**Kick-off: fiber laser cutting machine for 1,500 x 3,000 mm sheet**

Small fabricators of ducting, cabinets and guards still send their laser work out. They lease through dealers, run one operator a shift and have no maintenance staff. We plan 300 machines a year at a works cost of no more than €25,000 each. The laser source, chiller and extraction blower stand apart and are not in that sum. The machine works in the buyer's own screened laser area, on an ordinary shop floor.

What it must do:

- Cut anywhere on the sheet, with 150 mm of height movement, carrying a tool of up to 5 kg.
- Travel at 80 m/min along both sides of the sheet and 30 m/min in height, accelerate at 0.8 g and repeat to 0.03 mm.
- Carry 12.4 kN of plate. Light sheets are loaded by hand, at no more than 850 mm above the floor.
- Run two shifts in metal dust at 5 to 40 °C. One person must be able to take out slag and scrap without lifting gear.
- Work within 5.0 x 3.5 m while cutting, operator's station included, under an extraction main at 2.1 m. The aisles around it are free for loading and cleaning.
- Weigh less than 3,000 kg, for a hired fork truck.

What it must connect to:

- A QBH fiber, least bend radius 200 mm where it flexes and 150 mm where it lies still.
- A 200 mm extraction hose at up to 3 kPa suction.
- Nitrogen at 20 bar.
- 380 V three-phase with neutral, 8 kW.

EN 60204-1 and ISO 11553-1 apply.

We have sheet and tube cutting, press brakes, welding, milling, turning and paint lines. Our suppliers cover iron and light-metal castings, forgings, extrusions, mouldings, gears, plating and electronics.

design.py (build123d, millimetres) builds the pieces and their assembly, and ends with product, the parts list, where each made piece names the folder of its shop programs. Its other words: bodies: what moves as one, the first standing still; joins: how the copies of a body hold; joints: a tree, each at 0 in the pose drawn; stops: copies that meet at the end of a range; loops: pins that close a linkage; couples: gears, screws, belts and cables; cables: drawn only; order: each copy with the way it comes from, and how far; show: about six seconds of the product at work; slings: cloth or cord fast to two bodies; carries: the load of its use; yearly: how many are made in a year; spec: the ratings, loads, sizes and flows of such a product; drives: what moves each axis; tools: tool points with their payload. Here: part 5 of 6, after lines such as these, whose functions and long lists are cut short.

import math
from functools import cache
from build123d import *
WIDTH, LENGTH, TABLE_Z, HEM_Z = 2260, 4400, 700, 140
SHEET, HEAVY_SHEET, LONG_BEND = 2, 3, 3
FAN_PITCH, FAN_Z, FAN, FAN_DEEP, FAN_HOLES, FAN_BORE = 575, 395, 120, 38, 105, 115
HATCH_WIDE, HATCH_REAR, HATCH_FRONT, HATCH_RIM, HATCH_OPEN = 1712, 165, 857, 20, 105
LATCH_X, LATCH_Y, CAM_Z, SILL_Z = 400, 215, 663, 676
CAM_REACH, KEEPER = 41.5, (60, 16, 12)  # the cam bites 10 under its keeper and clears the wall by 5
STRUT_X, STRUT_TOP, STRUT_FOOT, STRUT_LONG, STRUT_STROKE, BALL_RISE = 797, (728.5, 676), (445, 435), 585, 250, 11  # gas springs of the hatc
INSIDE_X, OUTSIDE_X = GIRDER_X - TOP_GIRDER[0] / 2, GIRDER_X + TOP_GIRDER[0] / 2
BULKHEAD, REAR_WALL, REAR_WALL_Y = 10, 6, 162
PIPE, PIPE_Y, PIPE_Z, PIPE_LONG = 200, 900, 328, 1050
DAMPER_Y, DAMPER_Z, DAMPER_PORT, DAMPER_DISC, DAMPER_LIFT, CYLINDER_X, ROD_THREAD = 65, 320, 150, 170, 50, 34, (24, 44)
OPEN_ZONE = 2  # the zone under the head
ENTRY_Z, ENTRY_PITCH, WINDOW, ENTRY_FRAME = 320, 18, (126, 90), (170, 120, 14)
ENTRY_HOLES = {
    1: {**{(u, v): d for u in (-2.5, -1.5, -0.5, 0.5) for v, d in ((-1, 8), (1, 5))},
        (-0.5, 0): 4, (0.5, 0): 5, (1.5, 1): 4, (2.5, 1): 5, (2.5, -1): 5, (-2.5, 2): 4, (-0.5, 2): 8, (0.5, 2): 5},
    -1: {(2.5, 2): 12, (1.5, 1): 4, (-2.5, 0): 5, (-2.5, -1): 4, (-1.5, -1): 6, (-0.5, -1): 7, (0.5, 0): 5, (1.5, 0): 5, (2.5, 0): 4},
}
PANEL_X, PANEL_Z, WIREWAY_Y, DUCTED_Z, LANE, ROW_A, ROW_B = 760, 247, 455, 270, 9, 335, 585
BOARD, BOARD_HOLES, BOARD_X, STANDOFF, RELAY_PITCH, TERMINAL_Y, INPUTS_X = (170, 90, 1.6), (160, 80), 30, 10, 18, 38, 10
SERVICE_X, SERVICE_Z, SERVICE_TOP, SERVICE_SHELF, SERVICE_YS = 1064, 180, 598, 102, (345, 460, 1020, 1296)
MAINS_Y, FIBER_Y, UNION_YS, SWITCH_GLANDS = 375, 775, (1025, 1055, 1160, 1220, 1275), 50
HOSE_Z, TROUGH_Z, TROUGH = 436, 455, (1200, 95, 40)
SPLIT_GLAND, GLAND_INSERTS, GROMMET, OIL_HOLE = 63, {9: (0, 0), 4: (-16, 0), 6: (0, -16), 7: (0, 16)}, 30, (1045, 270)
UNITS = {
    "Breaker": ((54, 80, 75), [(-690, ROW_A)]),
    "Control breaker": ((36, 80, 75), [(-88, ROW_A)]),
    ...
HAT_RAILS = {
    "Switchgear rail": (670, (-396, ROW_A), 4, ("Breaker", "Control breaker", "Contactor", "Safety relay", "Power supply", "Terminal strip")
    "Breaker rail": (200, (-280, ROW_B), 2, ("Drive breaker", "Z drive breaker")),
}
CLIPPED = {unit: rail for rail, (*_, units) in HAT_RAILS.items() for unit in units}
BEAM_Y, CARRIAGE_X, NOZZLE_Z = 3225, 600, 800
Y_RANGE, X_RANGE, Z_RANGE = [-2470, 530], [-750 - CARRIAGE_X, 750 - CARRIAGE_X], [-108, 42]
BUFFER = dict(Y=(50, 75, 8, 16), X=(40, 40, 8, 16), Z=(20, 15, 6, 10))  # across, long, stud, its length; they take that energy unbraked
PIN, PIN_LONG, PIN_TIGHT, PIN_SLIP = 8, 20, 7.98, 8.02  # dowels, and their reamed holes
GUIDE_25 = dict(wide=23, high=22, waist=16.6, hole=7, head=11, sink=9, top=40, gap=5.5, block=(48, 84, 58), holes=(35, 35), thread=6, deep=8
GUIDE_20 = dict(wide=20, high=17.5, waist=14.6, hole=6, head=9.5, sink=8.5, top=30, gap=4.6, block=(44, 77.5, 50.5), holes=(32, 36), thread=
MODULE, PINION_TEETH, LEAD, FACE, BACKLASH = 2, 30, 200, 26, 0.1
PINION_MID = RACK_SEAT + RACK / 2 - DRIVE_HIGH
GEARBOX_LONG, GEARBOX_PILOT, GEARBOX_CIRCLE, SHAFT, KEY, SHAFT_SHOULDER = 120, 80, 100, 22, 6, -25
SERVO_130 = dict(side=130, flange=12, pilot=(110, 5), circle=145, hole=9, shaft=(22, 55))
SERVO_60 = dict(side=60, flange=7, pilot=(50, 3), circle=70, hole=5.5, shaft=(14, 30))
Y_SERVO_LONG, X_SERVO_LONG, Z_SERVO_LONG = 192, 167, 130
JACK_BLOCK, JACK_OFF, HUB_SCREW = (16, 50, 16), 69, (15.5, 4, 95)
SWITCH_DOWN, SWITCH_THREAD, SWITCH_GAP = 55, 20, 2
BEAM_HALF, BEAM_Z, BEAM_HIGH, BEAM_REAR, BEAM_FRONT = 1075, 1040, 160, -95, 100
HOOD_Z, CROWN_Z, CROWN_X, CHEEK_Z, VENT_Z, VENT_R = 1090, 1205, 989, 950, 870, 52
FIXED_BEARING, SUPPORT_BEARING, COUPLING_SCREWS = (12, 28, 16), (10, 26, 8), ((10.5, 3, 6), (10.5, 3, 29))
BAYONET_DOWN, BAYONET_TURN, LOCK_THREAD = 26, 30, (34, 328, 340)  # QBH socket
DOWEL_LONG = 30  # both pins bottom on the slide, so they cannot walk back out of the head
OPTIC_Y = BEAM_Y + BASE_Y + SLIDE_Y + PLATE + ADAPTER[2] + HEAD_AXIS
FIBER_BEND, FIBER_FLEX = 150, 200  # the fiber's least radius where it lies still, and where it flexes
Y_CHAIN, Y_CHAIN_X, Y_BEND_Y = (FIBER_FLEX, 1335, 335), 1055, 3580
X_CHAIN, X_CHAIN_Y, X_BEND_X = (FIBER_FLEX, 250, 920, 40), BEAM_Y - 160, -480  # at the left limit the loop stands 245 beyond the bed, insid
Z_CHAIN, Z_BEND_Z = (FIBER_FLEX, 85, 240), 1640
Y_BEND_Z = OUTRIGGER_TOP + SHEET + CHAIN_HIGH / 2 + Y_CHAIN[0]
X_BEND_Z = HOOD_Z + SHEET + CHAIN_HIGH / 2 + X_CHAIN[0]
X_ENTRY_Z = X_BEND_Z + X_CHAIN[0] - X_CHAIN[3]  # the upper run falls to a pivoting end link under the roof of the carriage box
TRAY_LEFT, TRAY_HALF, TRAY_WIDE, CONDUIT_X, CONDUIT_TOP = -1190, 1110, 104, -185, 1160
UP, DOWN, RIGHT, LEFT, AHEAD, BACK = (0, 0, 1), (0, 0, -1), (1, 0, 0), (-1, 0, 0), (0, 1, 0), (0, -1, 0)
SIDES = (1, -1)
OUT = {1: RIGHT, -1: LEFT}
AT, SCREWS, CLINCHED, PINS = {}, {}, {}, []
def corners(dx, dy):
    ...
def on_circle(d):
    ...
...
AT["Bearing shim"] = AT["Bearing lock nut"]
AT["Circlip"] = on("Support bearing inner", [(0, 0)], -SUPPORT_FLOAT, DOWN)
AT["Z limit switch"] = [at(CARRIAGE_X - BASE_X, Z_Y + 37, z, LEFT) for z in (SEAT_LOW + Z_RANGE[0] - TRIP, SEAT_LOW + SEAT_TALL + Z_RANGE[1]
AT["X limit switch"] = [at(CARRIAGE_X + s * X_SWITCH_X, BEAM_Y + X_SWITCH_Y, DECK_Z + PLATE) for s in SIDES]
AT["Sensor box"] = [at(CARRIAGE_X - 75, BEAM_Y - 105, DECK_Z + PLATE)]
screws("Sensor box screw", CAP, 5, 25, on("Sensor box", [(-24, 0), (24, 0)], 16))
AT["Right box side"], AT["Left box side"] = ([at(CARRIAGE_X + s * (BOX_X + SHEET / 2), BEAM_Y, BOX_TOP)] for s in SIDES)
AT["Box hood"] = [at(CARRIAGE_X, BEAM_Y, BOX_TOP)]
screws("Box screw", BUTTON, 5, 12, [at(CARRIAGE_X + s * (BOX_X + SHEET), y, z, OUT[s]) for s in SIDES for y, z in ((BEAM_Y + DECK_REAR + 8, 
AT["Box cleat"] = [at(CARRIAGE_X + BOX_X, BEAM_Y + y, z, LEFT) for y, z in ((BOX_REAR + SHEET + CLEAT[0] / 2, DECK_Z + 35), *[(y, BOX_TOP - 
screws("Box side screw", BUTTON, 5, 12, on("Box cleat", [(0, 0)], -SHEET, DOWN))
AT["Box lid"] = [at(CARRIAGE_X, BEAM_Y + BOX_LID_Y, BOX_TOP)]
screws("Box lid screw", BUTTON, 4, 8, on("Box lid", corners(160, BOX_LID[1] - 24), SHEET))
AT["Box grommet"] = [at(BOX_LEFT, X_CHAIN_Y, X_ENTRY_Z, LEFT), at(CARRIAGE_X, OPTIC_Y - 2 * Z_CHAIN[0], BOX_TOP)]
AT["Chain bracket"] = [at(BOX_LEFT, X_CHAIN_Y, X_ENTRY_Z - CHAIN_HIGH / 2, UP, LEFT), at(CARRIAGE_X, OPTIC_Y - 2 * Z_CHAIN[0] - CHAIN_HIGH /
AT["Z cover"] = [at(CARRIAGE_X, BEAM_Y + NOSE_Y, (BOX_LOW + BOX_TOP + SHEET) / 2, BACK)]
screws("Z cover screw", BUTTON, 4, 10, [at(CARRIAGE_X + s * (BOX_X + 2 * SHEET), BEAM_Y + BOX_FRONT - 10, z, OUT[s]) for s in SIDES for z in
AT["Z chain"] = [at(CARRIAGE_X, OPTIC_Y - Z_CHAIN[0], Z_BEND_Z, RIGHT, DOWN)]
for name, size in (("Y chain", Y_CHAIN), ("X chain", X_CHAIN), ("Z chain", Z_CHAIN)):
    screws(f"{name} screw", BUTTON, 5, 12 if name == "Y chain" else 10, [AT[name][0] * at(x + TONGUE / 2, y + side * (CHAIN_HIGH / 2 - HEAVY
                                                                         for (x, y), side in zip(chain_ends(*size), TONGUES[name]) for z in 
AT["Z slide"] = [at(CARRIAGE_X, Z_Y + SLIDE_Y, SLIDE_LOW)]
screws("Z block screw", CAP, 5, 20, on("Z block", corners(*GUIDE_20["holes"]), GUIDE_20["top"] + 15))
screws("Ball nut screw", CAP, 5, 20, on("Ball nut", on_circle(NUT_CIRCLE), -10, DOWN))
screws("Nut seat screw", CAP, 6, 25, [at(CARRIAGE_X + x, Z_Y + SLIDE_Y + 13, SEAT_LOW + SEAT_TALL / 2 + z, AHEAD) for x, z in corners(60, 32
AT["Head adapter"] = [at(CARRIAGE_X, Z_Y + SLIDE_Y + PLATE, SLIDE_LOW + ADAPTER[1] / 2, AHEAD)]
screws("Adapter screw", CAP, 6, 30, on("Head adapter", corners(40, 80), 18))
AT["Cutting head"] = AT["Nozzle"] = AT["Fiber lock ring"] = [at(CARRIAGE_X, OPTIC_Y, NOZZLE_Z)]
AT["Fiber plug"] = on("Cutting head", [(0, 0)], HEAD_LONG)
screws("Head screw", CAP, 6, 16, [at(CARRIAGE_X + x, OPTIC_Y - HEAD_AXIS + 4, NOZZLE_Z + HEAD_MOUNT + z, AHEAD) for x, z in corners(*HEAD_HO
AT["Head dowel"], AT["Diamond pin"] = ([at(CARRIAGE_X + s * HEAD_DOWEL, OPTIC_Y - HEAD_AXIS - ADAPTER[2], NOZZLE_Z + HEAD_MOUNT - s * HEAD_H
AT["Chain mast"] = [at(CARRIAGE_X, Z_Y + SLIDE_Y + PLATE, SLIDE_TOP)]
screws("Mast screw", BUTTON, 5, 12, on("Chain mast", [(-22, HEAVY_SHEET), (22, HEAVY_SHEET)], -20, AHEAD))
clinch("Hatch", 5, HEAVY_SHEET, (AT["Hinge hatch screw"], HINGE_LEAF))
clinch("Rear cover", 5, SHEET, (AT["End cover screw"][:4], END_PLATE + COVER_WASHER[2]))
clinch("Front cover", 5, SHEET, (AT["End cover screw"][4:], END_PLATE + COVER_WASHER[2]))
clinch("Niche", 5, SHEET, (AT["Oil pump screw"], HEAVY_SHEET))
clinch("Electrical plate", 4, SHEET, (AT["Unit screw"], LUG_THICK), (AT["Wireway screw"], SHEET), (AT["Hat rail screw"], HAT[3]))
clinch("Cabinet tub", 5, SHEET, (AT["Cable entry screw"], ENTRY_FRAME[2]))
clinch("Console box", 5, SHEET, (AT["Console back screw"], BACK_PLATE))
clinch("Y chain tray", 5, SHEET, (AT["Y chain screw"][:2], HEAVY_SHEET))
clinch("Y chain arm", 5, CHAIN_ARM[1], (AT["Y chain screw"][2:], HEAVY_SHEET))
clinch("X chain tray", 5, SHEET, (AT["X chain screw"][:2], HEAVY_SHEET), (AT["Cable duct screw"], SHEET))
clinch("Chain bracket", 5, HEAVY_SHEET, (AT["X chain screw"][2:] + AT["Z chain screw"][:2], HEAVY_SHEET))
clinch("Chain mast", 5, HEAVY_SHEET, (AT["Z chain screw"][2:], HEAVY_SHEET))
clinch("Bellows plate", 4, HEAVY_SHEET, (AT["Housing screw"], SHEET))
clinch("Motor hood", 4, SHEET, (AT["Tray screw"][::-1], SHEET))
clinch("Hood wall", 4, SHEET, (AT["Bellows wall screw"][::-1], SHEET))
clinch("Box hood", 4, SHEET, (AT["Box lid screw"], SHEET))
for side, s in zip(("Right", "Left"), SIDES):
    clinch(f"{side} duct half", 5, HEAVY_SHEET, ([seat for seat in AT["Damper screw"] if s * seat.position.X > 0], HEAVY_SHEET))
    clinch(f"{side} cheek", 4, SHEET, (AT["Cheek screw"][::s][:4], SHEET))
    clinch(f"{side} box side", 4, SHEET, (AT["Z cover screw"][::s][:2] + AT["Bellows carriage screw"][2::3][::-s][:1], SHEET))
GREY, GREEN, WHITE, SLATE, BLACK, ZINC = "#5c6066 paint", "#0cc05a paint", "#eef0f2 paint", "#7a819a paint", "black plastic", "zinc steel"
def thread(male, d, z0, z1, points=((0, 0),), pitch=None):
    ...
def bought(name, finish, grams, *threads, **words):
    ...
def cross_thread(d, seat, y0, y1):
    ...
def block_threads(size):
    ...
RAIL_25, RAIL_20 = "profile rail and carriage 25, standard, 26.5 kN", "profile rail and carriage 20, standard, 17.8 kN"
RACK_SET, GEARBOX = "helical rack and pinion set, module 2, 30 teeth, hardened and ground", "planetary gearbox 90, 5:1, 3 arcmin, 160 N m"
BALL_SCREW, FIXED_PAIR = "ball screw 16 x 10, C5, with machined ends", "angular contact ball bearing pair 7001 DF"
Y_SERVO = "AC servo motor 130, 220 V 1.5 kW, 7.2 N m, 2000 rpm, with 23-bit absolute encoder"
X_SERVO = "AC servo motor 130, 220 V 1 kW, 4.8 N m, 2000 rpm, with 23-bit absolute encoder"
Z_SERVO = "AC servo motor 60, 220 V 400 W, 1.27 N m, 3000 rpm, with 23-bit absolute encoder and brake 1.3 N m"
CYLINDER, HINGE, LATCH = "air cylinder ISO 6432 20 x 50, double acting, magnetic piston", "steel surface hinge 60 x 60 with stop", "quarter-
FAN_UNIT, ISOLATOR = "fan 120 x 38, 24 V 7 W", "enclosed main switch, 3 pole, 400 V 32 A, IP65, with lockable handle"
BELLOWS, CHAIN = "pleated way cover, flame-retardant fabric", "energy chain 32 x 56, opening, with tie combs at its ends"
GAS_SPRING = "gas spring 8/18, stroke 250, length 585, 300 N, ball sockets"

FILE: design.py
SHAFT_END, CAM_LOW = PINION_MID - FACE / 2 + 1, CAM_Z - TABLE_Z
BOUGHT = {
    **{name: {"bought": f"{standard} M{d}x{length}"} for name, (standard, d, length) in SCREWS.items()},  # those that turn, or travel with the gantry, are set with medium thread lock
    **{name: {"bought": f"CLINCH M{d}"} for name, d in CLINCHED.items()},
    "Levelling nut": {"bought": "ISO4032 M20"},
    "Cart wheel nut": {"bought": "ISO7040 M10"},
    "Earth nut": {"bought": "ISO7040 M6"},
    "Earth stud": {"bought": "STUD M6x12"},
    "Service stud": {"bought": "STUD M6x16"},
    "Service nut": {"bought": "ISO7040 M6"},
    **{name: {"bought": f"ISO2338 {PIN}x{PIN_LONG}"} if "dowel" in name else bought(f"diamond locating pin {PIN} x {PIN_LONG}, hardened", "steel", 7) for name in PINS},
    "End cover washer": bought("large or penny washer ISO7093 M5, 15 x 1.2, zinc steel", ZINC, 1.5),
    "Board standoff": {"bought": "STANDOFF M3x12"},
    "Jack nut": {"bought": "ISO4035 M6"},
    "Damper back nut": {"bought": "ISO4035 M8"},
    "Damper lock nut": {"bought": "ISO4035 M8"},
    "Head dowel": {"bought": f"ISO2338 6x{DOWEL_LONG}"},
    "Support bearing inner": {"bought": "BEARING 6000"},
    "Support bearing outer": {"bought": "BEARING 6000"},
    "Cylinder nut": bought("panel nut M22 x 1.5, 8 high", ZINC, 25, thread(False, 22, 0, 8, pitch=1.5)),
    "Latch nut": bought("panel nut M22 x 1.5, 5 high", ZINC, 10, thread(False, 22, 0, 5, pitch=1.5)),
    "Gland nut": bought("gland lock nut M25 x 1.5", BLACK, 3, thread(False, 25, 0, 6, pitch=1.5)),
    "Union nut": bought("panel nut M14 x 1", "chrome", 5, thread(False, 14, 0, 4, pitch=1)),
    "Pinion washer": bought("shaft end washer 6.4 x 28 x 2", ZINC, 9),
    "Drive plate washer": bought("large or penny washer ISO7093 M8, 24 x 2, zinc steel", ZINC, 6),
    "Bearing shim": bought("shim ring 20 x 28 x 0.5, steel, DIN 988", "steel", 1),
    "Circlip": bought("shaft circlip DIN 471 10 x 1, groove 9.6 x 1.1", "blackened spring steel", 0.4, material="spring steel"),
    "Diamond pin": bought(f"diamond locating pin 6 x {DOWEL_LONG}, hardened", "steel", 6),
    "Split gland nut": bought("split gland lock nut M63 x 1.5", BLACK, 14, thread(False, SPLIT_GLAND, 0, 8, pitch=1.5)),
    "Y rail": bought(RAIL_25, "steel", 11880),
    "X rail": bought(RAIL_25, "steel", 5970),
    "Z rail": bought(RAIL_20, "steel", 795),
    "Y block": bought(RAIL_25, "steel", 510, block_threads(GUIDE_25)),
    "X block": bought(RAIL_25, "steel", 510, block_threads(GUIDE_25)),
    "Z block": bought(RAIL_20, "steel", 300, block_threads(GUIDE_20)),
    "Y rack": bought(RACK_SET, "blackened steel", 13600),
    "X rack": bought(RACK_SET, "blackened steel", 7000),
    "Pinion": bought(RACK_SET, "steel", 700),
    "Gearbox": bought(GEARBOX, "aluminium", 2700, thread(False, 6, 0, 14, on_circle(GEARBOX_CIRCLE)), thread(False, 8, GEARBOX_LONG, GEARBOX_LONG - 18, on_circle(SERVO_130["circle"]))),
    "Gearbox shaft": bought(GEARBOX, "steel", 1000, thread(False, 6, SHAFT_END, SHAFT_END + 18)),
    "Gearbox input": bought(GEARBOX, "steel", 300, cross_thread(5, HUB_SCREW, -0.75, -10)),
    "Y servo": bought(Y_SERVO, "black paint", 5200),
    "Y servo rotor": bought(Y_SERVO, "steel", 2300),
    "X servo": bought(X_SERVO, "black paint", 4400),
    "X servo rotor": bought(X_SERVO, "steel", 1800),
    "Z servo": bought(Z_SERVO, "black paint", 1600),
    "Z servo rotor": bought(Z_SERVO, "steel", 400),
    "Ball screw": bought(BALL_SCREW, "steel", 560, thread(True, 12, FIXED_BEARING[2] - 2, 36, pitch=1)),
    "Ball nut": bought(BALL_SCREW, "steel", 241),
    "Fixed bearing inner": bought(FIXED_PAIR, "steel", 16),
    "Fixed bearing outer": bought(FIXED_PAIR, "steel", 28),
    "Bearing lock nut": bought("bearing lock nut M12 x 1", "blackened steel", 16, thread(False, 12, 0, 13, pitch=1)),
    "Coupling": bought("clamping disc coupling 30 x 35, bores 10 and 14", "aluminium", 55, *[cross_thread(3, seat, -0.6, -9) for seat in COUPLING_SCREWS]),

    **{f"{axis} buffer": bought(f"cellular polyurethane buffer {d} x {long}, {joules} J, M{stud} stud", "black rubber", grams, thread(True, stud, 0, -stud_long), material="TPU")
       for (axis, (d, long, stud, stud_long)), joules, grams in zip(BUFFER.items(), (250, 85, 8), (120, 58, 10))},
    **{f"{axis} limit switch": bought("inductive proximity switch M12 x 1, 24 V, 4 mm on all metals", "chrome", 30, thread(True, 12, 0, -SWITCH_DOWN, pitch=1)) for axis in "XYZ"},
    "Hatch switch": bought("inductive safety switch M12 x 1, 24 V, 4 mm, two channels", "chrome", 30, thread(True, 12, 0, -SWITCH_DOWN, pitch=1)),
    **{f"{name} bellows": bought(f"{BELLOWS}, {name.lower()}", finish, grams, material="fabric")
       for names, finish, grams in ((("Rear", "Front"), "#54575d plastic", 2200), (("Left", "Right"), BLACK, 1700)) for name in names},
    **{f"{axis} chain": bought(f"{CHAIN}, R{size[0]}{end}", BLACK, grams, material="PA6")
       for axis, size, end, grams in (("Y", Y_CHAIN, "", 2290), ("X", X_CHAIN, ", pivoting end link", 1870), ("Z", Z_CHAIN, "", 1000))},
    "Cutting head": bought("fiber laser cutting head, 100 / 125 mm, with capacitive height sensor", "#26282c paint", 1990, thread(False, 11, 12, 19, pitch=0.75), thread(True, *LOCK_THREAD, pitch=1)),
    "Fiber lock ring": bought("lock ring of the cutting head's QBH socket", "#26282c paint", 30, thread(False, LOCK_THREAD[0], LOCK_THREAD[1] + 3, LOCK_THREAD[2] + 1, pitch=1)),
    "Nozzle": bought("cutting nozzle 1.5, M11 x 0.75", "copper", 10, thread(True, 11, 12, 17, pitch=0.75)),
    "Fiber plug": bought(f"QBH fiber plug, water-cooled, least bend radius of its fiber {FIBER_FLEX} dynamic and {FIBER_BEND} static", "chrome", 250),
    "Ball transfer": bought("flanged ball transfer unit 25", "chrome", 160),
    "Cart wheel": bought("wheel 80 on a stub axle M10", BLACK, 220, thread(True, 10, 0, -14)),
    "Damper cylinder": bought(CYLINDER, "aluminium", 170, thread(True, 22, 0, 20, pitch=1.5)),
    "Damper rod": bought(CYLINDER, "chrome", 55, thread(True, 8, *ROD_THREAD)),
    "Hinge fixed leaf": bought(HINGE, "black paint", 70),
    "Hinge moving leaf": bought(HINGE, "black paint", 50),
    "Latch barrel": bought(LATCH, "chrome", 45, thread(True, 22, 0, -18, pitch=1.5)),
    "Latch handle": bought(LATCH, "chrome", 110, thread(False, 5, CAM_LOW - 3.8, CAM_LOW + 9)),
    "Latch cam": bought("latch cam, 8 mm square hole", ZINC, 35),
    "Cabinet seal": bought("self-adhesive foam sealing strip 15 x 6", "black rubber", 40, material="foam"),
    "Sill seal": bought("self-adhesive foam sealing strip 6 x 6", "black rubber", 10, material="foam"),
    "Gas spring tube": bought(GAS_SPRING, "black paint", 180),
    "Gas spring rod": bought(GAS_SPRING, "chrome", 127),
    **{f"Gas spring {end} stud": bought(GAS_SPRING, ZINC, 9, thread(True, 6, -BALL_RISE, -BALL_RISE - 12.5)) for end in ("tube", "rod")},
    **{f"{side} cable entry": bought(f"split cable entry frame with gasket and {len(ENTRY_HOLES[s])} inserts, IP54", BLACK, 300) for side, s in zip(("Right", "Left"), SIDES)},
    "Fan duct seal": bought("self-adhesive foam sealing strip 14 x 6", "black rubber", 8, material="foam"),
    "Console grommet": bought("rubber grommet for a 30 mm hole, 30 x 24, 4 mm panel", "black rubber", 5, material="rubber EPDM"),
    "Box grommet": bought("edge protector for 2 mm sheet, 190 long", "black rubber", 4, material="rubber EPDM"),
    "Hood grommet": bought("edge protector for 4 mm sheet, 470 long", "black rubber", 11, material="rubber EPDM"),
    "Grommet": bought("rubber grommet for a 30 mm hole, 30 x 24, 2 mm panel", "black rubber", 4, material="rubber EPDM"),
    "Split gland": bought("split cable gland M63 x 1.5 with three inserts", BLACK, 110, thread(True, SPLIT_GLAND, 0, -14, pitch=1.5)),
    "Cable gland": bought("cable gland M25 x 1.5", BLACK, 22, thread(True, 25, 0, -10, pitch=1.5)),
    "Water union": bought("push-in bulkhead union for 6 mm tube", "chrome", 30, thread(True, 14, 0, -20, pitch=1)),
    "Gas union": bought("bulkhead union for 8 mm tube, 30 bar, cleaned for oxygen", "chrome", 30, thread(True, 14, 0, -20, pitch=1)),
    "Oil pump": bought("lubrication pump 1.5 l with timer, 24 V 20 W", "#c9ccd2 plastic", 2600),
    "Oil distributor": bought("metering oil distributor, 6 ports", "brass", 120),
    "Fan": bought(FAN_UNIT, BLACK, 341, *[thread(False, 4, z, z + 5, corners(FAN_HOLES, FAN_HOLES)) for z in (0, FAN_DEEP - 5)]),
    "Fan rotor": bought(FAN_UNIT, BLACK, 209),
    "Fan guard": bought("filter holder with finger guard for a 120 mm fan", BLACK, 55),
    "Filter mat": bought("fine filter mat for a 120 mm fan", "#303236 plastic", 3, material="felt"),
    "Filter cover": bought("snap-in grille of the filter holder", BLACK, 12),
    "Breaker": bought("circuit breaker, 3 pole, 400 V D25", "white plastic", 350),
    "Control breaker": bought("circuit breaker, 2 pole, 400 V C6", "white plastic", 230),
    "Drive breaker": bought("circuit breaker, 2 pole, 400 V C13", "white plastic", 230),
    "Z drive breaker": bought("circuit breaker, 2 pole, 400 V C6", "white plastic", 230),
    **{name: bought(f"top-hat rail EN 60715 35 x 7.5, {long} long", ZINC, round(0.35 * long)) for name, (long, *_) in HAT_RAILS.items()},
    "Contactor": bought("contactor, 3 pole, 400 V 25 A, coil 24 V", "white plastic", 500),
    "Safety relay": bought("emergency stop safety relay, 24 V, two channels, five contacts 6 A", "yellow plastic", 350),
    "Power supply": bought("power supply 24 V 10 A", "aluminium", 1000),
    "Terminal strip": bought("terminal strip, 21 poles, 32 A, with earth and fuse terminals", "grey plastic", 400),
    "Height controller": bought("capacitive height controller, 24 V", "black paint", 450),
    "Computer": bought("industrial computer with laser cutting motion card, 24 V 60 W", "black paint", 2200),
    "Gas manifold": bought("cutting gas manifold with two solenoid valves 24 V and a proportional valve", "aluminium", 2400),
    "Damper valve block": bought("solenoid valve block, 3 x 5/2 ways, 24 V", "aluminium", 800),
    "Servo drive": bought("servo drive 220 V 1.5 kW, 8.3 A, 25 A peak, with dynamic brake", BLACK, 2000),
    "Z servo drive": bought("servo drive 220 V 400 W, 2.6 A, 7.8 A peak, with brake output", BLACK, 1100),
    "Earth lug": bought("ring terminal M6 for 6 mm2", "copper", 3, material="copper"),
    "Wireway": bought("slotted wiring duct 60 x 80", "grey plastic", 750),
    "Sensor box": bought("sensor junction box, 4 ports", BLACK, 70),
    "Main switch": bought(ISOLATOR, "grey plastic", 520),
    "Main switch knob": bought(ISOLATOR, "red plastic", 60),
    "Emergency stop button": bought("emergency stop button 22 mm, turn to release", "red plastic", 50, thread(True, 22, 0, -13, pitch=1)),
    "Start button": bought("push button 22 mm", "green plastic", 25, thread(True, 22, 0, -13, pitch=1)),
    "Button contacts": bought("fixing ring with two contact blocks, 24 V 4 A", BLACK, 40, thread(False, 22, 0, -13, pitch=1)),
    "Monitor": bought("24 inch monitor, 24 V 25 W, VESA 100", BLACK, 3200, thread(False, 4, 0, 11, corners(100, 100))),
    "Keyboard": bought("wireless keyboard", BLACK, 500),
}

def copies(name, *numbers):
    return [f"{name}-{k}" for k in numbers or range(1, len(AT[name]) + 1)]


def every(*names):
    return [copy for name in names for copy in copies(name)]


def share(k, shares, *names):
    """The k-th of so many equal shares of each piece's copies."""
    return [copy for name in names for copy in copies(name)[k * len(AT[name]) // shares:(k + 1) * len(AT[name]) // shares]]


def place_of(copy):
    name, k = copy.rsplit("-", 1)
    return AT[name][int(k) - 1]


def numbers(vector):
    return [round(v, 4) + 0.0 for v in vector]


# ---------------------------------------------------------------- product: bodies, joins and motion

DRIVES = ("right", "left", "x")
RACK_DRIVE = ("Gearbox", "Drive plate", "Gearbox screw", "Drive plate screw", "Drive plate washer", "Servo screw", "Jack block", "Jack block screw", "Jack screw", "Jack nut",
              "Oil distributor", "Distributor screw", "Striker dowel", "Striker screw")
SERVOS, ROTORS, RACKS = every("Y servo", "X servo"), every("Y servo rotor", "X servo rotor"), every("Y rack", "X rack")
BODIES = {
    "frame": ["Bottom girder-1"],
    "gantry": [*every("Y block", "Right saddle", "Left saddle", "Y block screw", "Gantry foot", "Foot screw", "Beam", "Beam screw", "Bellows plate", "Bellows saddle screw", "Y chain arm",
                      "Chain arm screw", "Y limit switch", "Y servo", "Motor hood", "Right beam hood", "Left beam hood", "Right cheek", "Left cheek", "Housing side", "Hood wall",
                      "Housing screw", "Cheek screw", "X rail", "X rack", "X rail screw", "X rack screw", "X stop", "X buffer", "X stop screw", "X dog screw", "X chain tray", "X chain tray nut",
                      "Tray bracket", "Tray bracket screw", "Tray screw", "Cable duct", "Cable duct screw", "Y chain", "Rear bellows", "Front bellows", "Bellows wall screw",
                      "Bellows plate nut", "Y chain arm nut", "Motor hood nut", "Hood wall nut", "Right cheek nut", "Left cheek nut", "Hood grommet",
                      "Striker", "Foot dowel", "Foot diamond pin", "X stop dowel", "X dog", "Housing cleat", "Housing side screw"),
               "Earth lug-2", "Earth screw-2", *copies("Emergency stop button", 2, 3), *copies("Button contacts", 2, 3),
               *share(0, 3, *RACK_DRIVE), *share(1, 3, *RACK_DRIVE), *copies("Y chain screw", 3, 4), *copies("X chain screw", 1, 2)],
    "carriage": [*every("X block", "Carriage plate", "Top block screw", "X servo", "Z base", "Front block screw", "Z base screw", "Z rail", "Z rail screw", "Z bottom plate", "Z top plate",
                        "Z motor bracket", "Fixed bearing outer", "Support bearing outer", "Z servo", "Z bottom screw", "Z top screw", "Z bracket screw", "Z servo screw", "Z limit switch",
                        "X limit switch", "Sensor box", "Sensor box screw", "Right box side", "Left box side", "Box hood", "Box screw", "Chain bracket", "Z cover", "Z cover screw",
                        "Box cleat", "Box side screw", "Box lid", "Box lid screw", "Box grommet", "Box hood nut", "Right box side nut", "Left box side nut", "Chain bracket nut", "Bearing shim",
                        "X striker", "Z dowel", "Z diamond pin", "Z stop", "Z buffer", "Z stop screw",
                        "X chain", "Left bellows", "Right bellows", "Z chain", "Bellows carriage screw"), *share(2, 3, *RACK_DRIVE), *copies("X chain screw", 3, 4), *copies("Z chain screw", 1, 2)],
    "slide": [*every("Z block", "Z slide", "Z block screw", "Ball nut", "Nut seat", "Ball nut screw", "Nut seat screw", "Head adapter", "Adapter screw", "Cutting head", "Nozzle",
                     "Fiber plug", "Fiber lock ring", "Head screw", "Head dowel", "Diamond pin", "Chain mast", "Chain mast nut", "Mast screw"), *copies("Z chain screw", 3, 4)],
    **{f"{name} pinion": share(k, 3, "Pinion", "Gearbox shaft", "Pinion washer", "Pinion screw") for k, name in enumerate(DRIVES)},
    **{f"{name} rotor": [ROTORS[k], *share(k, 3, "Gearbox input", "Hub screw")] for k, name in enumerate(DRIVES)},
    "z screw": every("Ball screw", "Fixed bearing inner", "Support bearing inner", "Circlip", "Bearing lock nut", "Coupling", "Coupling screw", "Z servo rotor"),
    **{f"damper {k + 1}": share(k, 6, "Damper rod", "Damper disc", "Damper back nut", "Damper lock nut") for k in range(6)},
    "hatch": [*every("Hatch", "Hatch lug", "Hatch nut", "Hinge moving leaf", "Hinge hatch screw", "Latch barrel", "Latch nut", "Gas spring tube stud"), "Earth stud-1", "Earth lug-3", "Earth nut-1"],
    **{f"spring {end} {k}": [f"Gas spring {end}-{k}"] for k in (1, 2) for end in ("rod", "tube")},
    **{f"latch {k + 1}": share(k, 2, "Latch handle", "Latch cam", "Latch screw") for k in range(2)},
    **{f"cart {k + 1}": share(k, 3, "Scrap cart", "Cart handle", "Cart wheel", "Cart wheel nut") for k in range(3)},
}


def joined(kind, name, other):
    """Joins each copy of a piece to its share of the other's copies."""
    return [[copy, copies(other)[k * len(AT[other]) // len(AT[name])], kind] for k, copy in enumerate(copies(name))]


WELDS = {
    "Bottom girder": ("Post", "Leg", "End plate", "Outrigger", "Console pad"), "Top girder": ("Post", "End plate", "Rail pad", "Mirrored rail pad", "Y stop"),
    "Leg": ("Foot plate",), "Outrigger": ("Stanchion",), "Rear wall": ("Latch rail", "Cabinet tub", "Switch lug", "Latch keeper"), "Cabinet tub": ("Cabinet wall", "Strut pad"),
    "Hatch": ("Hatch lug",), "Damper seat": ("Damper strap",), "Duct lid": ("Right duct half", "Left duct half"),
    "Right duct half": ("Left duct half", "Duct cap", "Duct flange"), "Left duct half": ("Duct cap", "Duct flange", "Fume pipe"), "Rear cover": ("Niche", "Fan duct"),
    "Console arm": ("Console flange", "Console post"), "Console floor": ("Console post",), "Console box": ("Console floor", "Keyboard shelf"),
    "Scrap cart": ("Cart handle",), "X chain tray": ("Tray bracket",), "Box hood": ("Left box side", "Box cleat"),
}
JOINS = [
    *[join for other, names in WELDS.items() for name in names for join in joined("weld", name, other)],
    *[[a, b, "weld"] for these, those in (
        (every("Floor member", "Bulkhead", "Rear wall"), copies("Bottom girder")), (every("Cross member", "Rear wall"), copies("Top girder")),
        (every("Ledge", "Spark guard"), copies("Cross member")), (["Hinge rail-1", "Hose trough-1", *copies("Comb lug")[::2]], ["Cross member-1"]), (["Front bar-1", *copies("Comb lug")[1::2]], ["Cross member-4"]),
        (["Service panel-1", "Y dog-3"], ["Top girder-2"]), (every("Service panel", "Cart hood"), ["Bottom girder-2"]), (["Front cart hood-1"], ["Bulkhead-3"]),
        *[([hood], share(k, 3, "Hopper end", "Hopper side")) for k, hood in enumerate(every("Cart hood", "Front cart hood"))],
        (copies("Y dog", 1, 2), ["Top girder-1"]), (["Y chain tray-1"], share(0, 2, "Outrigger")[1:]),
        *[([f"{side} beam hood-1"], [*share(k, 2, "Motor hood", "Hood wall"), *share(k, 2, "Housing cleat")[2:]]) for k, side in enumerate(("Right", "Left"))],
        *[(share(k, 2, "Motor hood"), share(k, 2, "Housing cleat")[:2]) for k in range(2)],
        (["Chain bracket-1"], ["Left box side-1"]), (["Chain bracket-2"], ["Box hood-1"])) for a in these for b in those],
    *[[f"Bulkhead-{k}", f"Cross member-{k + 1}", "weld"] for k in (1, 2, 3)],
    *[[f"Hopper end-{k}", f"Cross member-{k // 2 + 1}", "weld"] for k in range(1, 7)],
    *[[f"Hopper side-{k}", f"Top girder-{2 - k % 2}", "weld"] for k in range(1, 7)],
    *[join for name in CLINCHED for join in joined("press", name, name.removesuffix(" nut"))],
    *[[slat, comb, "rests"] for slat in copies("Slat") for comb in copies("Comb")],
    *[[shield, f"Cross member-{k + 2}", "rests"] for k in range(2) for shield in share(k, 2, "Member shield")],
    *[join for unit, rail in CLIPPED.items() for join in joined("snap", unit, rail)], *joined("snap", "Filter cover", "Fan guard"), *joined("glue", "Fan duct seal", "Rear wall"),
    *joined("press", "Foot dowel", "Gantry foot"), *joined("press", "Foot diamond pin", "Gantry foot"), *joined("press", "X stop dowel", "Beam"), *joined("press", "Service stud", "Service panel"),
    *[[pin, plate, "press"] for k, plate in enumerate(every("Right saddle", "Left saddle", "Carriage plate")) for pin in share(k, 3, "Striker dowel")],
    *[[pin, plate, "press"] for k, plate in enumerate(every("Carriage plate", "Z base", "Z base")) for pin in share(k, 3, "Z dowel", "Z diamond pin")],
    *joined("rests", "Ridge shield", "Duct lid"), *joined("rests", "Keyboard", "Keyboard shelf"), *joined("rests", "Levelling bolt", "Levelling pad"),
    *joined("glue", "Cabinet seal", "Cabinet tub"), *joined("glue", "Sill seal", "Rear wall"), *joined("press", "Head dowel", "Head adapter"), *joined("press", "Diamond pin", "Head adapter"),
    *joined("press", "Board standoff", "Electrical plate"), *[[stud, sheet, "press"] for stud, sheet in zip(copies("Earth stud"), every("Hatch", "Electrical plate"))],
    *[[f"Gearbox input-{k + 1}", rotor, "clamp"] for k, rotor in enumerate(ROTORS)],
    ["Coupling-1", "Ball screw-1", "clamp"], ["Coupling-1", "Z servo rotor-1", "clamp"], ["Support bearing outer-1", "Z bottom plate-1", "press"], ["Circlip-1", "Ball screw-1", "snap"],
    *[[grommet, sheet, "snap"] for grommet, sheet in zip(every("Grommet", "Console grommet"), every("Niche", "Keyboard shelf"))],
]


def joint(name, kind, parent, copy, axis, moves=None, **words):
    return {"name": name, "type": kind, "on": parent, "moves": moves or name, "at": numbers(place_of(copy).position), "axis": list(axis), **words}

JOINTS = [
    joint("y", "slide", "frame", "Y block-1", AHEAD, "gantry", range=Y_RANGE),
    joint("x", "slide", "gantry", "X block-1", RIGHT, "carriage", range=X_RANGE),
    joint("z", "slide", "carriage", "Z block-1", UP, "slide", range=Z_RANGE),
    *[joint(f"{name} {part}", "hinge", "carriage" if name == "x" else "gantry", f"Gearbox-{k + 1}", UP) for k, name in enumerate(DRIVES) for part in ("pinion", "rotor")],
    joint("z screw", "hinge", "carriage", "Ball screw-1", UP),
    *[joint(f"damper {k + 1}", "slide", "frame", f"Damper cylinder-{k + 1}", OUT[-SIDES[k % 2]], range=[-DAMPER_LIFT, 0] if k // 2 == OPEN_ZONE else [0, DAMPER_LIFT]) for k in range(6)],
    joint("hatch", "hinge", "frame", "Hinge fixed leaf-2", LEFT, range=[0, HATCH_OPEN], after={"latch 1": 90, "latch 2": 90}),
    *[joint(f"latch {k}", "hinge", "hatch", f"Latch barrel-{k}", UP) for k in (1, 2)],  # their quarter-turn stops lie inside the barrels and are left out
    *[joint(f"spring rod {k}", "hinge", "frame", f"Gas spring rod-{k}", LEFT) for k in (1, 2)],
    *[joint(f"spring tube {k}", "slide", f"spring rod {k}", f"Gas spring tube-{k}", numbers(STRUT_WAY.normalized()),
            range=[round(STRUT_LONG - STRUT_WAY.length - far, 1) for far in (STRUT_STROKE, 0)]) for k in (1, 2)],
    # The carts roll on their wheels
    *[joint(f"cart {k}", "slide", "frame", f"Scrap cart-{k}", way, range=[0, far], loose=True) for k, way, far in ((1, LEFT, 1800), (2, LEFT, 1800), (3, AHEAD, 1100))],
]
GEAR_RATIO, Z_LEAD = 5, 10
COUPLES = [
    *[{"follows": f"{name} pinion", "drive": axis, "ratio": way * 360 / LEAD, "between": [f"Pinion-{k + 1}", RACKS[k]], "unit": True} for k, (name, axis, way) in enumerate(zip(DRIVES, "yyx", (1, -1, -1)))],
    *[{"follows": f"{name} rotor", "drive": f"{name} pinion", "ratio": GEAR_RATIO, "between": share(k, 3, "Gearbox input", "Gearbox shaft"), "unit": True} for k, name in enumerate(DRIVES)],
    {"follows": "z screw", "drive": "z", "ratio": -360 / Z_LEAD, "between": ["Ball screw-1", "Ball nut-1"], "unit": True},
]

# ---------------------------------------------------------------- product: order of assembly


def put(these, *path):
    """One step; the path leads from the place outward."""
    return [{"put": these, **({"path": [list(move) for move in path]} if path else {})}]


def lower(*names):
    return [step for name in names for step in put(copies(name), (0, 0, 900))]


def drive_in(these, travel=60, **words):
    """Screws, nuts and fittings go in along their own axes, one step for each way."""
    ways = {}
    for copy in these:
        ways.setdefault(tuple(numbers(place_of(copy).z_axis.direction * math.copysign(1, travel))), []).append(copy)
    return [{"put": same, "from": list(way), "travel": abs(travel), **words} for way, same in ways.items()]


def fit(*names, travel=60):
    return [step for name in names for step in drive_in(copies(name), travel)]


def under_lips(name):
    """Nuts go in from behind a pan's two return lips."""
    way = AT[name][0].z_axis.direction
    halves = sorted((share(k, 2, name) for k in range(2)), key=lambda half: place_of(half[0]).position.X)
    return [step for half, s in zip(halves, SIDES) for step in put(half, numbers(way * 10), (60 * s, 0, 0), numbers(way * -100))]


def group(name, first, steps, *path, **words):
    return [{"group": name, "steps": put([first]) + steps}, {**put([f"@{name}"], *path)[0], **words}]


def pressed(*names):
    """Each copy of these sheets is built aside with its self-clinching nuts, as a group named after it."""
    return [{"group": copy, "steps": put([copy]) + drive_in(share(k, len(AT[name]), f"{name} nut"), 20)} for name in names for k, copy in enumerate(copies(name))]


def nutted(name):
    return [f"@{copy}" for copy in copies(name)]


def earthed(k):
    return drive_in([f"Earth stud-{k}"], -60) + drive_in([f"Earth lug-{k + 2}"]) + drive_in([f"Earth nut-{k}"])


def sprung(these):
    return [{"put": these, "in_place": "opened"}]


def guides(axis, along, *wedges):
    """Each rail comes with its blocks, which are pushed aside for the screws and wedges beneath them."""
    blocks = copies(f"{axis} block")
    steps = [step for k in range(2) for step in drive_in(share(k, 2, f"{axis} rail", f"{axis} block"), 200)]
    for left in map(copies, (f"{axis} rail screw", *wedges)):
        for shift in (Vector(along) * far for far in (50, -105, -250)):
            free = [copy for copy in left if all(abs((place_of(copy).position - place_of(b).position - shift).dot(Vector(along))) > 53 for b in blocks)]
            steps += drive_in(free, aside={b: numbers(shift) for b in blocks})
            left = [copy for copy in left if copy not in free]
    return steps


def strikers(k):
    return drive_in(share(k, 3, "Striker dowel")) + drive_in(every("Striker", "X striker")[2 * k:2 * k + 2]) + drive_in(share(k, 3, "Striker screw"))


def gantry_foot(k):
    return group(f"foot {k + 1}", f"Gantry foot-{k + 1}", drive_in(share(k, 2, "Foot dowel", "Foot diamond pin")), (0, 0, 60)) + drive_in(share(k, 2, "Foot screw"))


def z_plate(k, name, way):
    return group(name.lower(), f"{name}-1", [step for piece in ("Z stop", "Z stop screw", "Z buffer") for step in drive_in(share(k, 2, piece))], (0, 0, way))


def rack_drive(k):
    def own(*names):
        return share(k, 3, *names)

    clear = numbers(AT["Gearbox"][k].x_axis.direction * 5)
    built = (drive_in(own("Gearbox", "Gearbox shaft", "Gearbox input"), 100) + drive_in(own("Gearbox screw")) + drive_in(own("Pinion"), -80)
             + drive_in(own("Pinion washer")) + drive_in(own("Pinion screw")))
    return (group(f"{DRIVES[k]} drive", *own("Drive plate"), built, clear, (0, 0, 400)) + drive_in(own("Drive plate washer"), 35) + drive_in(own("Drive plate screw"), 250)
            + group(f"{DRIVES[k]} jack", *own("Jack screw"), drive_in(own("Jack nut"), -40) + put(own("Jack block"), [-10 * v for v in clear]), [2 * v for v in clear], (0, 0, 400))
            + drive_in(own("Jack block screw")) + drive_in([SERVOS[k], ROTORS[k]], 300) + drive_in(own("Servo screw"), 250)
            + drive_in(own("Hub screw"), 90) + drive_in(own("Oil distributor")) + drive_in(own("Distributor screw")))


def damper(k):
    """The disc goes in between strap and seat while the rod is pushed in."""
    def own(*names):
        return share(k, 6, *names)
    s = SIDES[k % 2]
    built = drive_in(own("Damper seat")) + drive_in(own("Damper cylinder", "Damper rod"), -150) + drive_in(own("Cylinder nut"), 150) + drive_in(own("Damper back nut"), 150)
    if k // 2 == OPEN_ZONE:
        built += put(own("Damper disc"), (30 * s, 0, 0), (0, 0, 250))
    else:
        built += [{**put(own("Damper disc"), (0, 0, 250))[0], "aside": {copy: [-s * DAMPER_LIFT, 0, 0] for copy in own("Damper rod", "Damper back nut")}}]
    return group(f"damper {k + 1}", *own("Damper strap"), built + drive_in(own("Damper lock nut"), 150), (360 * s, 0, 0), (0, 0, 900))


def housing(k, side):
    outward = (300 * SIDES[k], 0, 0)
    built = (put([f"@Motor hood-{k + 1}"], outward) + put([f"@Hood wall-{k + 1}"], (-300 * SIDES[k], 0, 0)) + put(share(k, 2, "Housing cleat"), outward)
             + drive_in([f"Emergency stop button-{k + 2}"]) + drive_in([f"Button contacts-{k + 2}"], -60))
    return (group(f"{side.lower()} housing", f"{side} beam hood-1", built, (0, 0, 900)) + put([f"@{side} cheek-1"], (-100 * SIDES[k], 0, 0), (0, -700, 0))
            + put([f"Housing side-{k + 1}"], outward))


ORDER = [
    *pressed("Y chain tray", "Right duct half", "Left duct half", "Y chain arm", "Bellows plate", "Motor hood", "Hood wall", "Right cheek", "Left cheek",
             "Chain mast", "Chain bracket", "Right box side", "Left box side", "Cabinet tub"),
    # the frame is welded
    *put(["Bottom girder-1"]), *put(copies("Floor member"), (-300, 0, 0)), *put(["Bottom girder-2"], (-300, 0, 0)),
    *lower("Post", "Bulkhead", "Rear wall", "Top girder", "Cross member", "End plate"), *fit("Leg", "Foot plate", travel=-100), *fit("Outrigger", "Console pad", travel=300),
    *[step for pad in every("Rail pad", "Mirrored rail pad") for step in drive_in([pad])],
    # the levelling bolts go in before the Y chain's tray covers two of them
    *[step for k in range(6) for step in group(f"jack {k + 1}", f"Levelling bolt-{k + 1}", drive_in([f"Levelling nut-{k + 1}"], -80), (0, 0, 40), (200 * SIDES[k // 3], 0, 0))],
    # the light pieces and the fume duct are welded in
    *lower("Stanchion"), *put(nutted("Y chain tray"), (0, 0, 900)),
    *lower("Y stop", "Y dog", "Hopper end", "Hopper side", "Hose trough"), *fit("Cart hood", "Front cart hood"), *put(nutted("Cabinet tub"), (0, 0, 900)),
    *lower("Cabinet wall", "Switch lug", "Latch keeper", "Comb lug", "Latch rail", "Hinge rail", "Front bar", "Ledge", "Spark guard"), *fit("Strut pad"),
    *group("service panel", "Service panel-1", fit("Service stud", travel=-60), (-300, 0, 0)),
    *group("fume duct", "Duct lid-1", [*put(nutted("Right duct half"), (200, 0, 0)), *put(nutted("Left duct half"), (-200, 0, 0)), *fit("Duct cap"), *fit("Duct flange", travel=-60)], (0, LENGTH, 0)),
    *fit("Duct flange screw", travel=200), *fit("Fume pipe", travel=PIPE_LONG + 50),
    # Only when all welds are made is the bed stress relieved by vibration; then the rail pads are milled in one set-up,
    # the stanchions are drilled in line, and the bed is painted. The stress relief has no step here
    # feet and dampers
    *fit("Levelling pad", travel=-30),
    *[step for k in range(6) for step in damper(k)], *fit("Damper screw"), *lower("Ridge shield", "Comb", "Member shield"), *fit("Comb screw"),
    # cabinet
    *fit("Right cable entry", "Left cable entry", "Cable entry screw"),
    *group("electrical plate", "Electrical plate-1", [*fit("Electrical plate nut"), *fit("Board standoff", travel=-60), *earthed(2),
                                                      *lower(*HAT_RAILS, "Hat rail screw", *UNITS, "Unit screw", "Wireway", "Wireway screw", "Relay board", "Board screw")],
           (0, 0, 100), (0, 20, 0), (0, 0, 800)),
    *lower("Electrical plate screw", "Cabinet seal", "Sill seal"), *drive_in(["Earth lug-1"]), *drive_in(["Earth screw-1"]), *put(["Hatch switch-1"], (0, 0, -70), (0, 100, 0), (0, 0, 400)),
    # service bay
    *fit("Cable gland", "Gland nut", "Split gland", "Water union", "Gas union", "Union nut"), *put(["Split gland nut-1"], (0, 0, 20), (-200, 0, 0)),
    *put(every("Main switch", "Main switch knob"), (-200, 0, 0)), *fit("Gas manifold", "Damper valve block", "Service nut", travel=200),
    # Y axis and gantry; the rails' screws are tightened after the wedges, those of the left blocks after the beam
    *guides("Y", AHEAD, "Rail clamp", "Rail clamp screw"), *lower("Y rack", "Y rack screw"), *fit("Y buffer"),
    *group("right saddle", "Right saddle-1", [*strikers(0), *gantry_foot(0), *put(nutted("Y chain arm"), (0, 0, -60)), *fit("Chain arm screw", travel=200)], (0, 0, 400)),
    *group("left saddle", "Left saddle-1", [*strikers(1), *gantry_foot(1)], (0, 0, 400)),
    *lower("Y block screw", "Y limit switch"), *drive_in(["Earth lug-2"]), *drive_in(["Earth screw-2"]), *rack_drive(0), *rack_drive(1), *lower("Beam", "Beam screw"),
    {"put": ["Y chain-1"], "in_place": "threaded"}, *fit("Y chain screw"),
    # X axis, carriage and Z unit
    *guides("X", RIGHT), *lower("X rack", "X rack screw", "X dog", "X dog screw", "X stop dowel", "X stop", "X stop screw"), *fit("X buffer"),
    *group("carriage plate", "Carriage plate-1", strikers(2) + drive_in(share(0, 3, "Z dowel", "Z diamond pin")), (0, 0, 400)), *lower("Top block screw", "X limit switch"), *rack_drive(2),
    *group("z base", "Z base-1", [*drive_in(copies("Z dowel", 2, 3) + copies("Z diamond pin", 2, 3)), *z_plate(0, "Z bottom plate", -120), *fit("Z bottom screw"),
                                  *put(every("Support bearing inner", "Support bearing outer"), (0, 0, 400))], (0, 300, 0)),
    *fit("Front block screw", "Z base screw", "Z limit switch", travel=80), *guides("Z", UP),
    *group("ball screw", "Nut seat-1", [*put(["Ball screw-1", "Ball nut-1"], (0, 0, -400)), *fit("Ball nut screw", travel=250)], (0, 0, 500)),
    *z_plate(1, "Z top plate", 200), *lower("Z top screw"), *put(every("Fixed bearing inner", "Fixed bearing outer"), (0, 0, 100)),
    *sprung(["Circlip-1"]), *lower("Bearing shim", "Bearing lock nut", "Z motor bracket", "Z bracket screw", "Coupling"), *put(every("Z servo", "Z servo rotor"), (0, 0, 200)), *lower("Z servo screw"),
    *fit("Coupling screw"), *lower("Sensor box", "Sensor box screw"),
    *put(["Z slide-1"], (0, 300, 0)), *fit("Z block screw", "Nut seat screw"),
    *group("head adapter", "Head adapter-1", fit("Head dowel", "Diamond pin"), (0, 300, 0)), *fit("Adapter screw"), *put(nutted("Chain mast"), (0, 300, 0)), *fit("Mast screw"),
    # console
    *group("console", "Console arm-1", [*put(["Console flange-1"], (-100, 0, 0)), *lower("Console post", "Console floor", "Console box", "Keyboard shelf"), *under_lips("Console box nut"), *fit("Console grommet", travel=20),
                                        *drive_in(["Emergency stop button-1", "Start button-1"]), *put(copies("Button contacts", 1, 5), (0, 0, -30), (0, -200, 0)),
                                        *fit("Console back", "Console back screw"), *lower("Monitor"), *fit("Monitor screw")], (10, 0, 0), (0, 0, -10), (600, 0, 0)),
    *fit("Console screw", "Keyboard", travel=300),
    # hatch
    *group("hatch", "Hatch-1", [*fit("Hatch nut"), *put(copies("Hatch lug"), (0, 0, -60)), *earthed(1), *put(every("Latch barrel", "Latch handle"), (0, 0, 100)), *fit("Latch nut"), *fit("Latch cam", travel=-60), *fit("Latch screw"),
                                *put(every("Hinge moving leaf", "Hinge fixed leaf"), (0, 0, 100)), *fit("Hinge hatch screw")], (0, 12, 0), (0, 0, 900),
           turn={"at": [0, REAR_WALL_Y + REAR_WALL + KEEPER[1], CAM_Z], "axis": [1, 0, 0], "angle": 3}),
    *lower("Hinge rail screw"),
    # The gas springs are clipped onto their studs with the hatch open
    *[step for k, s in enumerate(SIDES) for step in put(share(k, 2, "Gas spring tube", "Gas spring rod", "Gas spring tube stud", "Gas spring rod stud"),
                                                        ((FAN_PITCH - STRUT_X) * s, 0, 0), (0, -230, 0), numbers(STRUT_WAY * -1.25), (0, -500, 0))],
    # way covers, covers of the bed and housings
    *put(nutted("Bellows plate"), (0, 0, 900)), *lower("Rear bellows", "Front bellows"), *fit("Bellows bed screw", "Bellows saddle screw", travel=20),
    *fit("Fan duct seal"),
    *group("rear cover", "Rear cover-1", [*under_lips("Rear cover nut"), *fit("Niche", travel=-200), *fit("Fan duct", "Niche nut"), *fit("Grommet", travel=20), *fit("Oil pump", "Oil pump screw", travel=200),
                                          *put(every("Fan", "Fan rotor"), (0, 200, 0)), *fit("Fan guard", "Fan screw", "Filter mat", "Filter cover"),
                                          *drive_in(["Emergency stop button-4"]), *drive_in(["Button contacts-4"], -60)], (0, -300, 0)),
    *group("front cover", "Front cover-1", under_lips("Front cover nut"), (0, 300, 0)), *fit("End cover washer", "End cover screw"),
    *fit("Service skirt", "Skirt", travel=-150), *fit("Skirt screw"), *lower("Band", "Band screw"),
    *housing(0, "Right"), *housing(1, "Left"), *fit("Housing screw", "Cheek screw", "Housing side screw"),
    *group("chain tray", "X chain tray-1", put(copies("Tray bracket"), (0, 200, 0)) + fit("X chain tray nut"), (0, 0, 2), (0, -400, 0)), *lower("Tray bracket screw", "Tray screw"), *sprung(["Hood grommet-1"]),
    *group("carriage box", "Box hood-1", [*fit("Box hood nut"), *fit("Box cleat", travel=-60), *put(nutted("Left box side"), (-100, 0, 0)), *put(nutted("Chain bracket"), (0, 0, 900)), *sprung(copies("Box grommet"))], (0, 0, 900)),
    *put(nutted("Right box side"), (100, 0, 0), (0, 0, 900)), *fit("Box screw", "Box side screw", "Box lid", "Box lid screw"),
    *lower("Left bellows", "Right bellows"), *fit("Bellows wall screw", "Bellows carriage screw", travel=15),
    {"put": ["X chain-1", "Z chain-1"], "in_place": "threaded"}, *fit("X chain screw"), *put(copies("Z chain screw", 1, 2), (0, 60, 0), (300, 0, 0)),
    *drive_in(copies("Z chain screw", 3, 4), 200), *put(["Cable duct-1"], (1400, 0, 0)), *fit("Cable duct screw"),
    # the fiber is plugged in while the head lies level
    *group("head", "Cutting head-1", [*fit("Nozzle", travel=-40), *fit("Fiber lock ring"),
                                      *drive_in(["Fiber plug-1"], 100, turn={"at": [CARRIAGE_X, OPTIC_Y, NOZZLE_Z], "axis": list(UP), "angle": -BAYONET_TURN})], (0, 300, 0)),
    *fit("Head screw", travel=120),
    *put(["Z cover-1"], (0, 300, 0)), *fit("Z cover screw"),
    # table and carts
    *fit("Ball transfer", "Ball transfer screw"), *put(copies("Slat"), (0, 0, 95), (0, -1400, 0), (0, 0, 1200)),
    *[step for k, way in enumerate(((-1800, 0, 0), (-1800, 0, 0), (0, 1100, 0))) for step in group(
        f"cart {k + 1}", f"Scrap cart-{k + 1}", put(share(k, 3, "Cart handle"), way) + drive_in(share(k, 3, "Cart wheel")) + drive_in(share(k, 3, "Cart wheel nut")), way)],
]

# ---------------------------------------------------------------- product: cables and hoses


def via(body, *points):
    """Corners of a cable's way on one body; a fourth number is that bend's radius."""
    return [(body, Vector(p[:3]), p[3] if p[3:] else 0) for p in points]


def lane(trunk, *beside):
    """The trunk's corners for a cable that starts so far beside its middle."""
    ways = [(b[1] - a[1]).normalized() for a, b in zip(trunk, trunk[1:])]
    beside, own = Vector(beside), []
    for (body, point, radius), before, after in zip(trunk, [ways[0], *ways], [*ways, ways[-1]]):
        early = beside.dot(after) / (1 + before.dot(after))
        own.append((body, point + beside - before * early, radius))
        beside -= (before + after) * early
    return own


def cable(d, way, finish="black rubber", bend=0):
    """A cable along these corners, each of them rounded."""
    legs = [b[1] - a[1] for a, b in zip(way, way[1:])]
    turns = [math.radians(a.get_angle(b)) for a, b in zip(legs, legs[1:])]
    wanted = [0, *[max(corner[2], bend, 3.5 * d) * math.tan(turn / 2) for corner, turn in zip(way[1:], turns)], 0]
    room = [min(1, (leg.length - 1) / (a + b + 1)) for leg, a, b in zip(legs, wanted, wanted[1:])]
    through = [(way[0][0], way[0][1], legs[0])]
    for k, ((body, point, _), turn) in enumerate(zip(way[1:], turns)):
        before, after, back = legs[k].normalized(), legs[k + 1].normalized(), wanted[k + 1] * min(room[k:k + 2])
        middle = [(point + (after - before).normalized() * back * math.tan(turn / 4), before + after)] if turn > 1 else []
        for spot, heading in ((point - before * back, before), *middle, (point + after * back, after)):
            if (spot - through[-1][1]).length > 2 and (spot - way[-1][1]).length > 2:
                through.append((body, spot, heading))
    through.append((way[-1][0], way[-1][1], legs[-1]))
    return {"d": d, "finish": finish, "through": [[body, numbers(point), numbers(heading.normalized())] for body, point, heading in through]}


def terminal(copy, x, y=0, z=DUCTED_Z + 35):
    """From a unit's terminal, x from its middle, over and down into the wireway."""
    _, long, high = UNITS[copy.rsplit("-", 1)[0]][0]
    unit = place_of(copy).position
    edge, over = unit.Y + math.copysign(long / 2 - 8, WIREWAY_Y - unit.Y), PANEL_Z + max(high + 32, 125)
    return via("frame", (unit.X + x, edge, PANEL_Z + high), (unit.X + x, edge, over), (unit.X + x, WIREWAY_Y + y, over), (unit.X + x, WIREWAY_Y + y, z))


def through_entry(s, u, v):
    """From the end of the wireway through an insert of the cable entry on that side; u and v count lanes."""
    y, z = WIREWAY_Y + u * ENTRY_PITCH, ENTRY_Z + v * ENTRY_PITCH
    return via("frame", (s * 690, WIREWAY_Y + u * LANE, DUCTED_Z + v * LANE), (s * 790, y, z), (s * 890, y, z))


def out_of(copy, x, s, u, v):
    """From a unit's terminal out of the cabinet."""
    return terminal(copy, x, u * LANE, DUCTED_Z + v * LANE) + through_entry(s, u, v)


def to_tray(copy, x, u, v):
    """From a unit's terminal into the right side bay, and on toward the Y chain's tray."""
    return onward(out_of(copy, x, 1, u, v), "frame", (Y_CHAIN_X - u * LANE, None, None), (None, 660, None))


def to_bay(way, x, *moves):
    """On from the left cable entry into the service bay."""
    _, y, z = way[-1][1]
    return onward(way + via("frame", (x, y, z)), "frame", (None, y + 130, None), *moves)


def to_source(d, way):
    """Down through its insert of the split gland, to the laser source."""
    dy, dx = GLAND_INSERTS[d]
    return cable(d, to_bay(way, dx - SERVICE_X, (None, FIBER_Y + dy, None), (None, None, SERVICE_Z - 30)))


def to_valve(d, way, x, *moves):
    return cable(d, to_bay(way, x, (None, 780, HOSE_Z + 25), *moves))


def across_bed(d, y, u):
    """Along the trough ahead of the cabinet, from the service bay to the right side."""
    low = TROUGH_Z + HEAVY_SHEET + d / 2
    return via("frame", *[(s * x, y, z) for s in (-1, 1) for x, z in ((TROUGH[0] / 2 + 30, low), (INSIDE_X - 30, HOSE_Z))[::s]],
               (Y_CHAIN_X - u * LANE, y, HOSE_Z, 100), (Y_CHAIN_X - u * LANE, y + 230, HOSE_Z, 300))


def to_gantry(u, v, high):
    """Along the tray, through the Y chain and up the right housing."""
    radius, floor = Y_CHAIN[0], Y_BEND_Z - Y_CHAIN[0]
    return lane(via("frame", (Y_CHAIN_X, 1500, floor, 300), (Y_CHAIN_X, Y_BEND_Y + radius, floor, radius + LANE), (Y_CHAIN_X, Y_BEND_Y + radius, floor + 2 * radius, radius + LANE))
                + via("gantry", (Y_CHAIN_X, X_CHAIN_Y, floor + 2 * radius, 100), (Y_CHAIN_X, X_CHAIN_Y, high)), -u * LANE, 0, v * LANE)


def to_carriage(u, v):
    """On along the cable duct and through the X chain to the wall of the carriage box."""
    radius, floor, way = X_CHAIN[0], X_BEND_Z - X_CHAIN[0], to_gantry(u, v, (HOOD_Z + CONDUIT_TOP) / 2 - u * LANE)
    top = X_BEND_Z + radius * math.tan(math.pi / 4 + chain_slope(*X_CHAIN) / 2)
    return way + via("gantry", (850, *tuple(way[-1][1])[1:], 900)) + lane(
        via("gantry", (CONDUIT_X + 80, X_CHAIN_Y, floor, 900), (X_BEND_X - radius, X_CHAIN_Y, floor, radius + LANE), (X_BEND_X - radius, X_CHAIN_Y, top, radius + LANE))
        + via("carriage", (X_BEND_X + X_CHAIN[2], X_CHAIN_Y, X_ENTRY_Z, radius), (BOX_LEFT, X_CHAIN_Y, X_ENTRY_Z)), 0, u * LANE, v * LANE)


def onward(way, body, *moves):
    """Square moves from a way's end, each to a new (x, y, z) in which None keeps the old value; the first lengthens the last leg."""
    points = [tuple(way[-1][1])]
    for move in moves:
        points.append(tuple(old if new is None else new for old, new in zip(points[-1], move)))
    return way[:-1] + via(body, *points[1:])


def over_z_chain(x):
    top, rear = Z_BEND_Z + Z_CHAIN[0], OPTIC_Y - 2 * Z_CHAIN[0]
    return via("carriage", (CARRIAGE_X + x, rear, top, Z_CHAIN[0]), (CARRIAGE_X + x, OPTIC_Y, top, Z_CHAIN[0]))


def to_head(u, v, x, port):
    way = onward(to_carriage(u, v), "carriage", (CARRIAGE_X + x, None, None), (None, OPTIC_Y - 2 * Z_CHAIN[0], None))
    return way + over_z_chain(x) + via("slide", on_head(x, 0, 530), on_head(*port[:2], 440), on_head(*port))


def on_head(x, y, z):
    return CARRIAGE_X + x, OPTIC_Y + y, NOZZLE_Z + z


def plug(servo, size, long, s):
    """The mouth of a servo's power plug (s = 1) or encoder plug (s = -1)."""
    return tuple((place_of(servo) * Pos(size["side"] / 2 + 13, s * size["side"] / 7, long - 62)).position)


def motor_cables(s, d, finish):
    right, left = (plug(servo, SERVO_130, Y_SERVO_LONG, s) for servo in copies("Y servo"))
    cross, lift, v = plug("X servo-1", SERVO_130, X_SERVO_LONG, s), plug("Z servo-1", SERVO_60, Z_SERVO_LONG, s), -s
    ways = (
        (-0.5, onward(to_gantry(-0.5, v, 800), "gantry", (None, None, 875 + 10 * s), (*right[:2], None), right)),
        (0.5, onward(to_gantry(0.5, v, 800), "gantry", (None, None, BEAM_Z + 6 * s), (990, None, None), (None, BEAM_Y, None), (left[0] - 6, None, None),
                     (None, 3090, None), (None, None, 875), (*left[:2], None), left)),
        (-1.5, onward(to_carriage(-1.5, v), "carriage", (cross[0] + 6, None, None), (None, None, 1350 + 10 * s), (*cross[:2], None), cross)),
        (-2.5, onward(to_carriage(-2.5, v), "carriage", (cross[0] - 15, None, None), (None, None, 1390 + 10 * s), (None, lift[1], None), (lift[0], None, None), lift)))
    return [cable(d, to_tray(drive, 16 * s - 8, u, v) + way, finish) for drive, (u, way) in zip(every("Servo drive", "Z servo drive"), ways)]


def to_board(x, y, edge):
    """Out of the wireway, and down to a terminal on one edge of the relay board."""
    return arch("frame", (BOARD_X + x, WIREWAY_Y + y, DUCTED_Z + 22), (BOARD_X + x, ROW_A + edge * TERMINAL_Y, PANEL_Z + STANDOFF + BOARD[2]), 345)


def from_board(x, s, u, v):
    """From an outlet of the relay board out of the cabinet."""
    return onward(to_board(x, u * LANE, 1)[::-1], "frame", (None, None, DUCTED_Z + v * LANE)) + through_entry(s, u, v)


def from_union(k, *moves):
    return onward(via("frame", *[(-SERVICE_X, UNION_YS[k], SERVICE_Z + 20)] * 2), "frame", *moves)


def arch(body, start, end, high):
    return via(body, start, (*start[:2], high), (*end[:2], high), end)


def top_of(copy, high, x=0):
    return tuple((place_of(copy) * Pos(x, 0, high)).position)


def from_pump(outlet, z, *loop):
    """From the pump, round a slack loop in the niche, and through the grommet into the right side bay."""
    start = tuple((place_of("Oil pump-1") * Pos(*outlet)).position)
    return via("frame", start, (*start[:2], loop[0][2]), *loop, (OIL_HOLE[0], 70, z), (OIL_HOLE[0], 300, z))


def behind_button(k, *moves, body="gantry", x=0):
    return onward(via(body, top_of(f"Button contacts-{k}", -45, x), *[top_of(f"Button contacts-{k}", -66, x)] * 2), body, *moves)
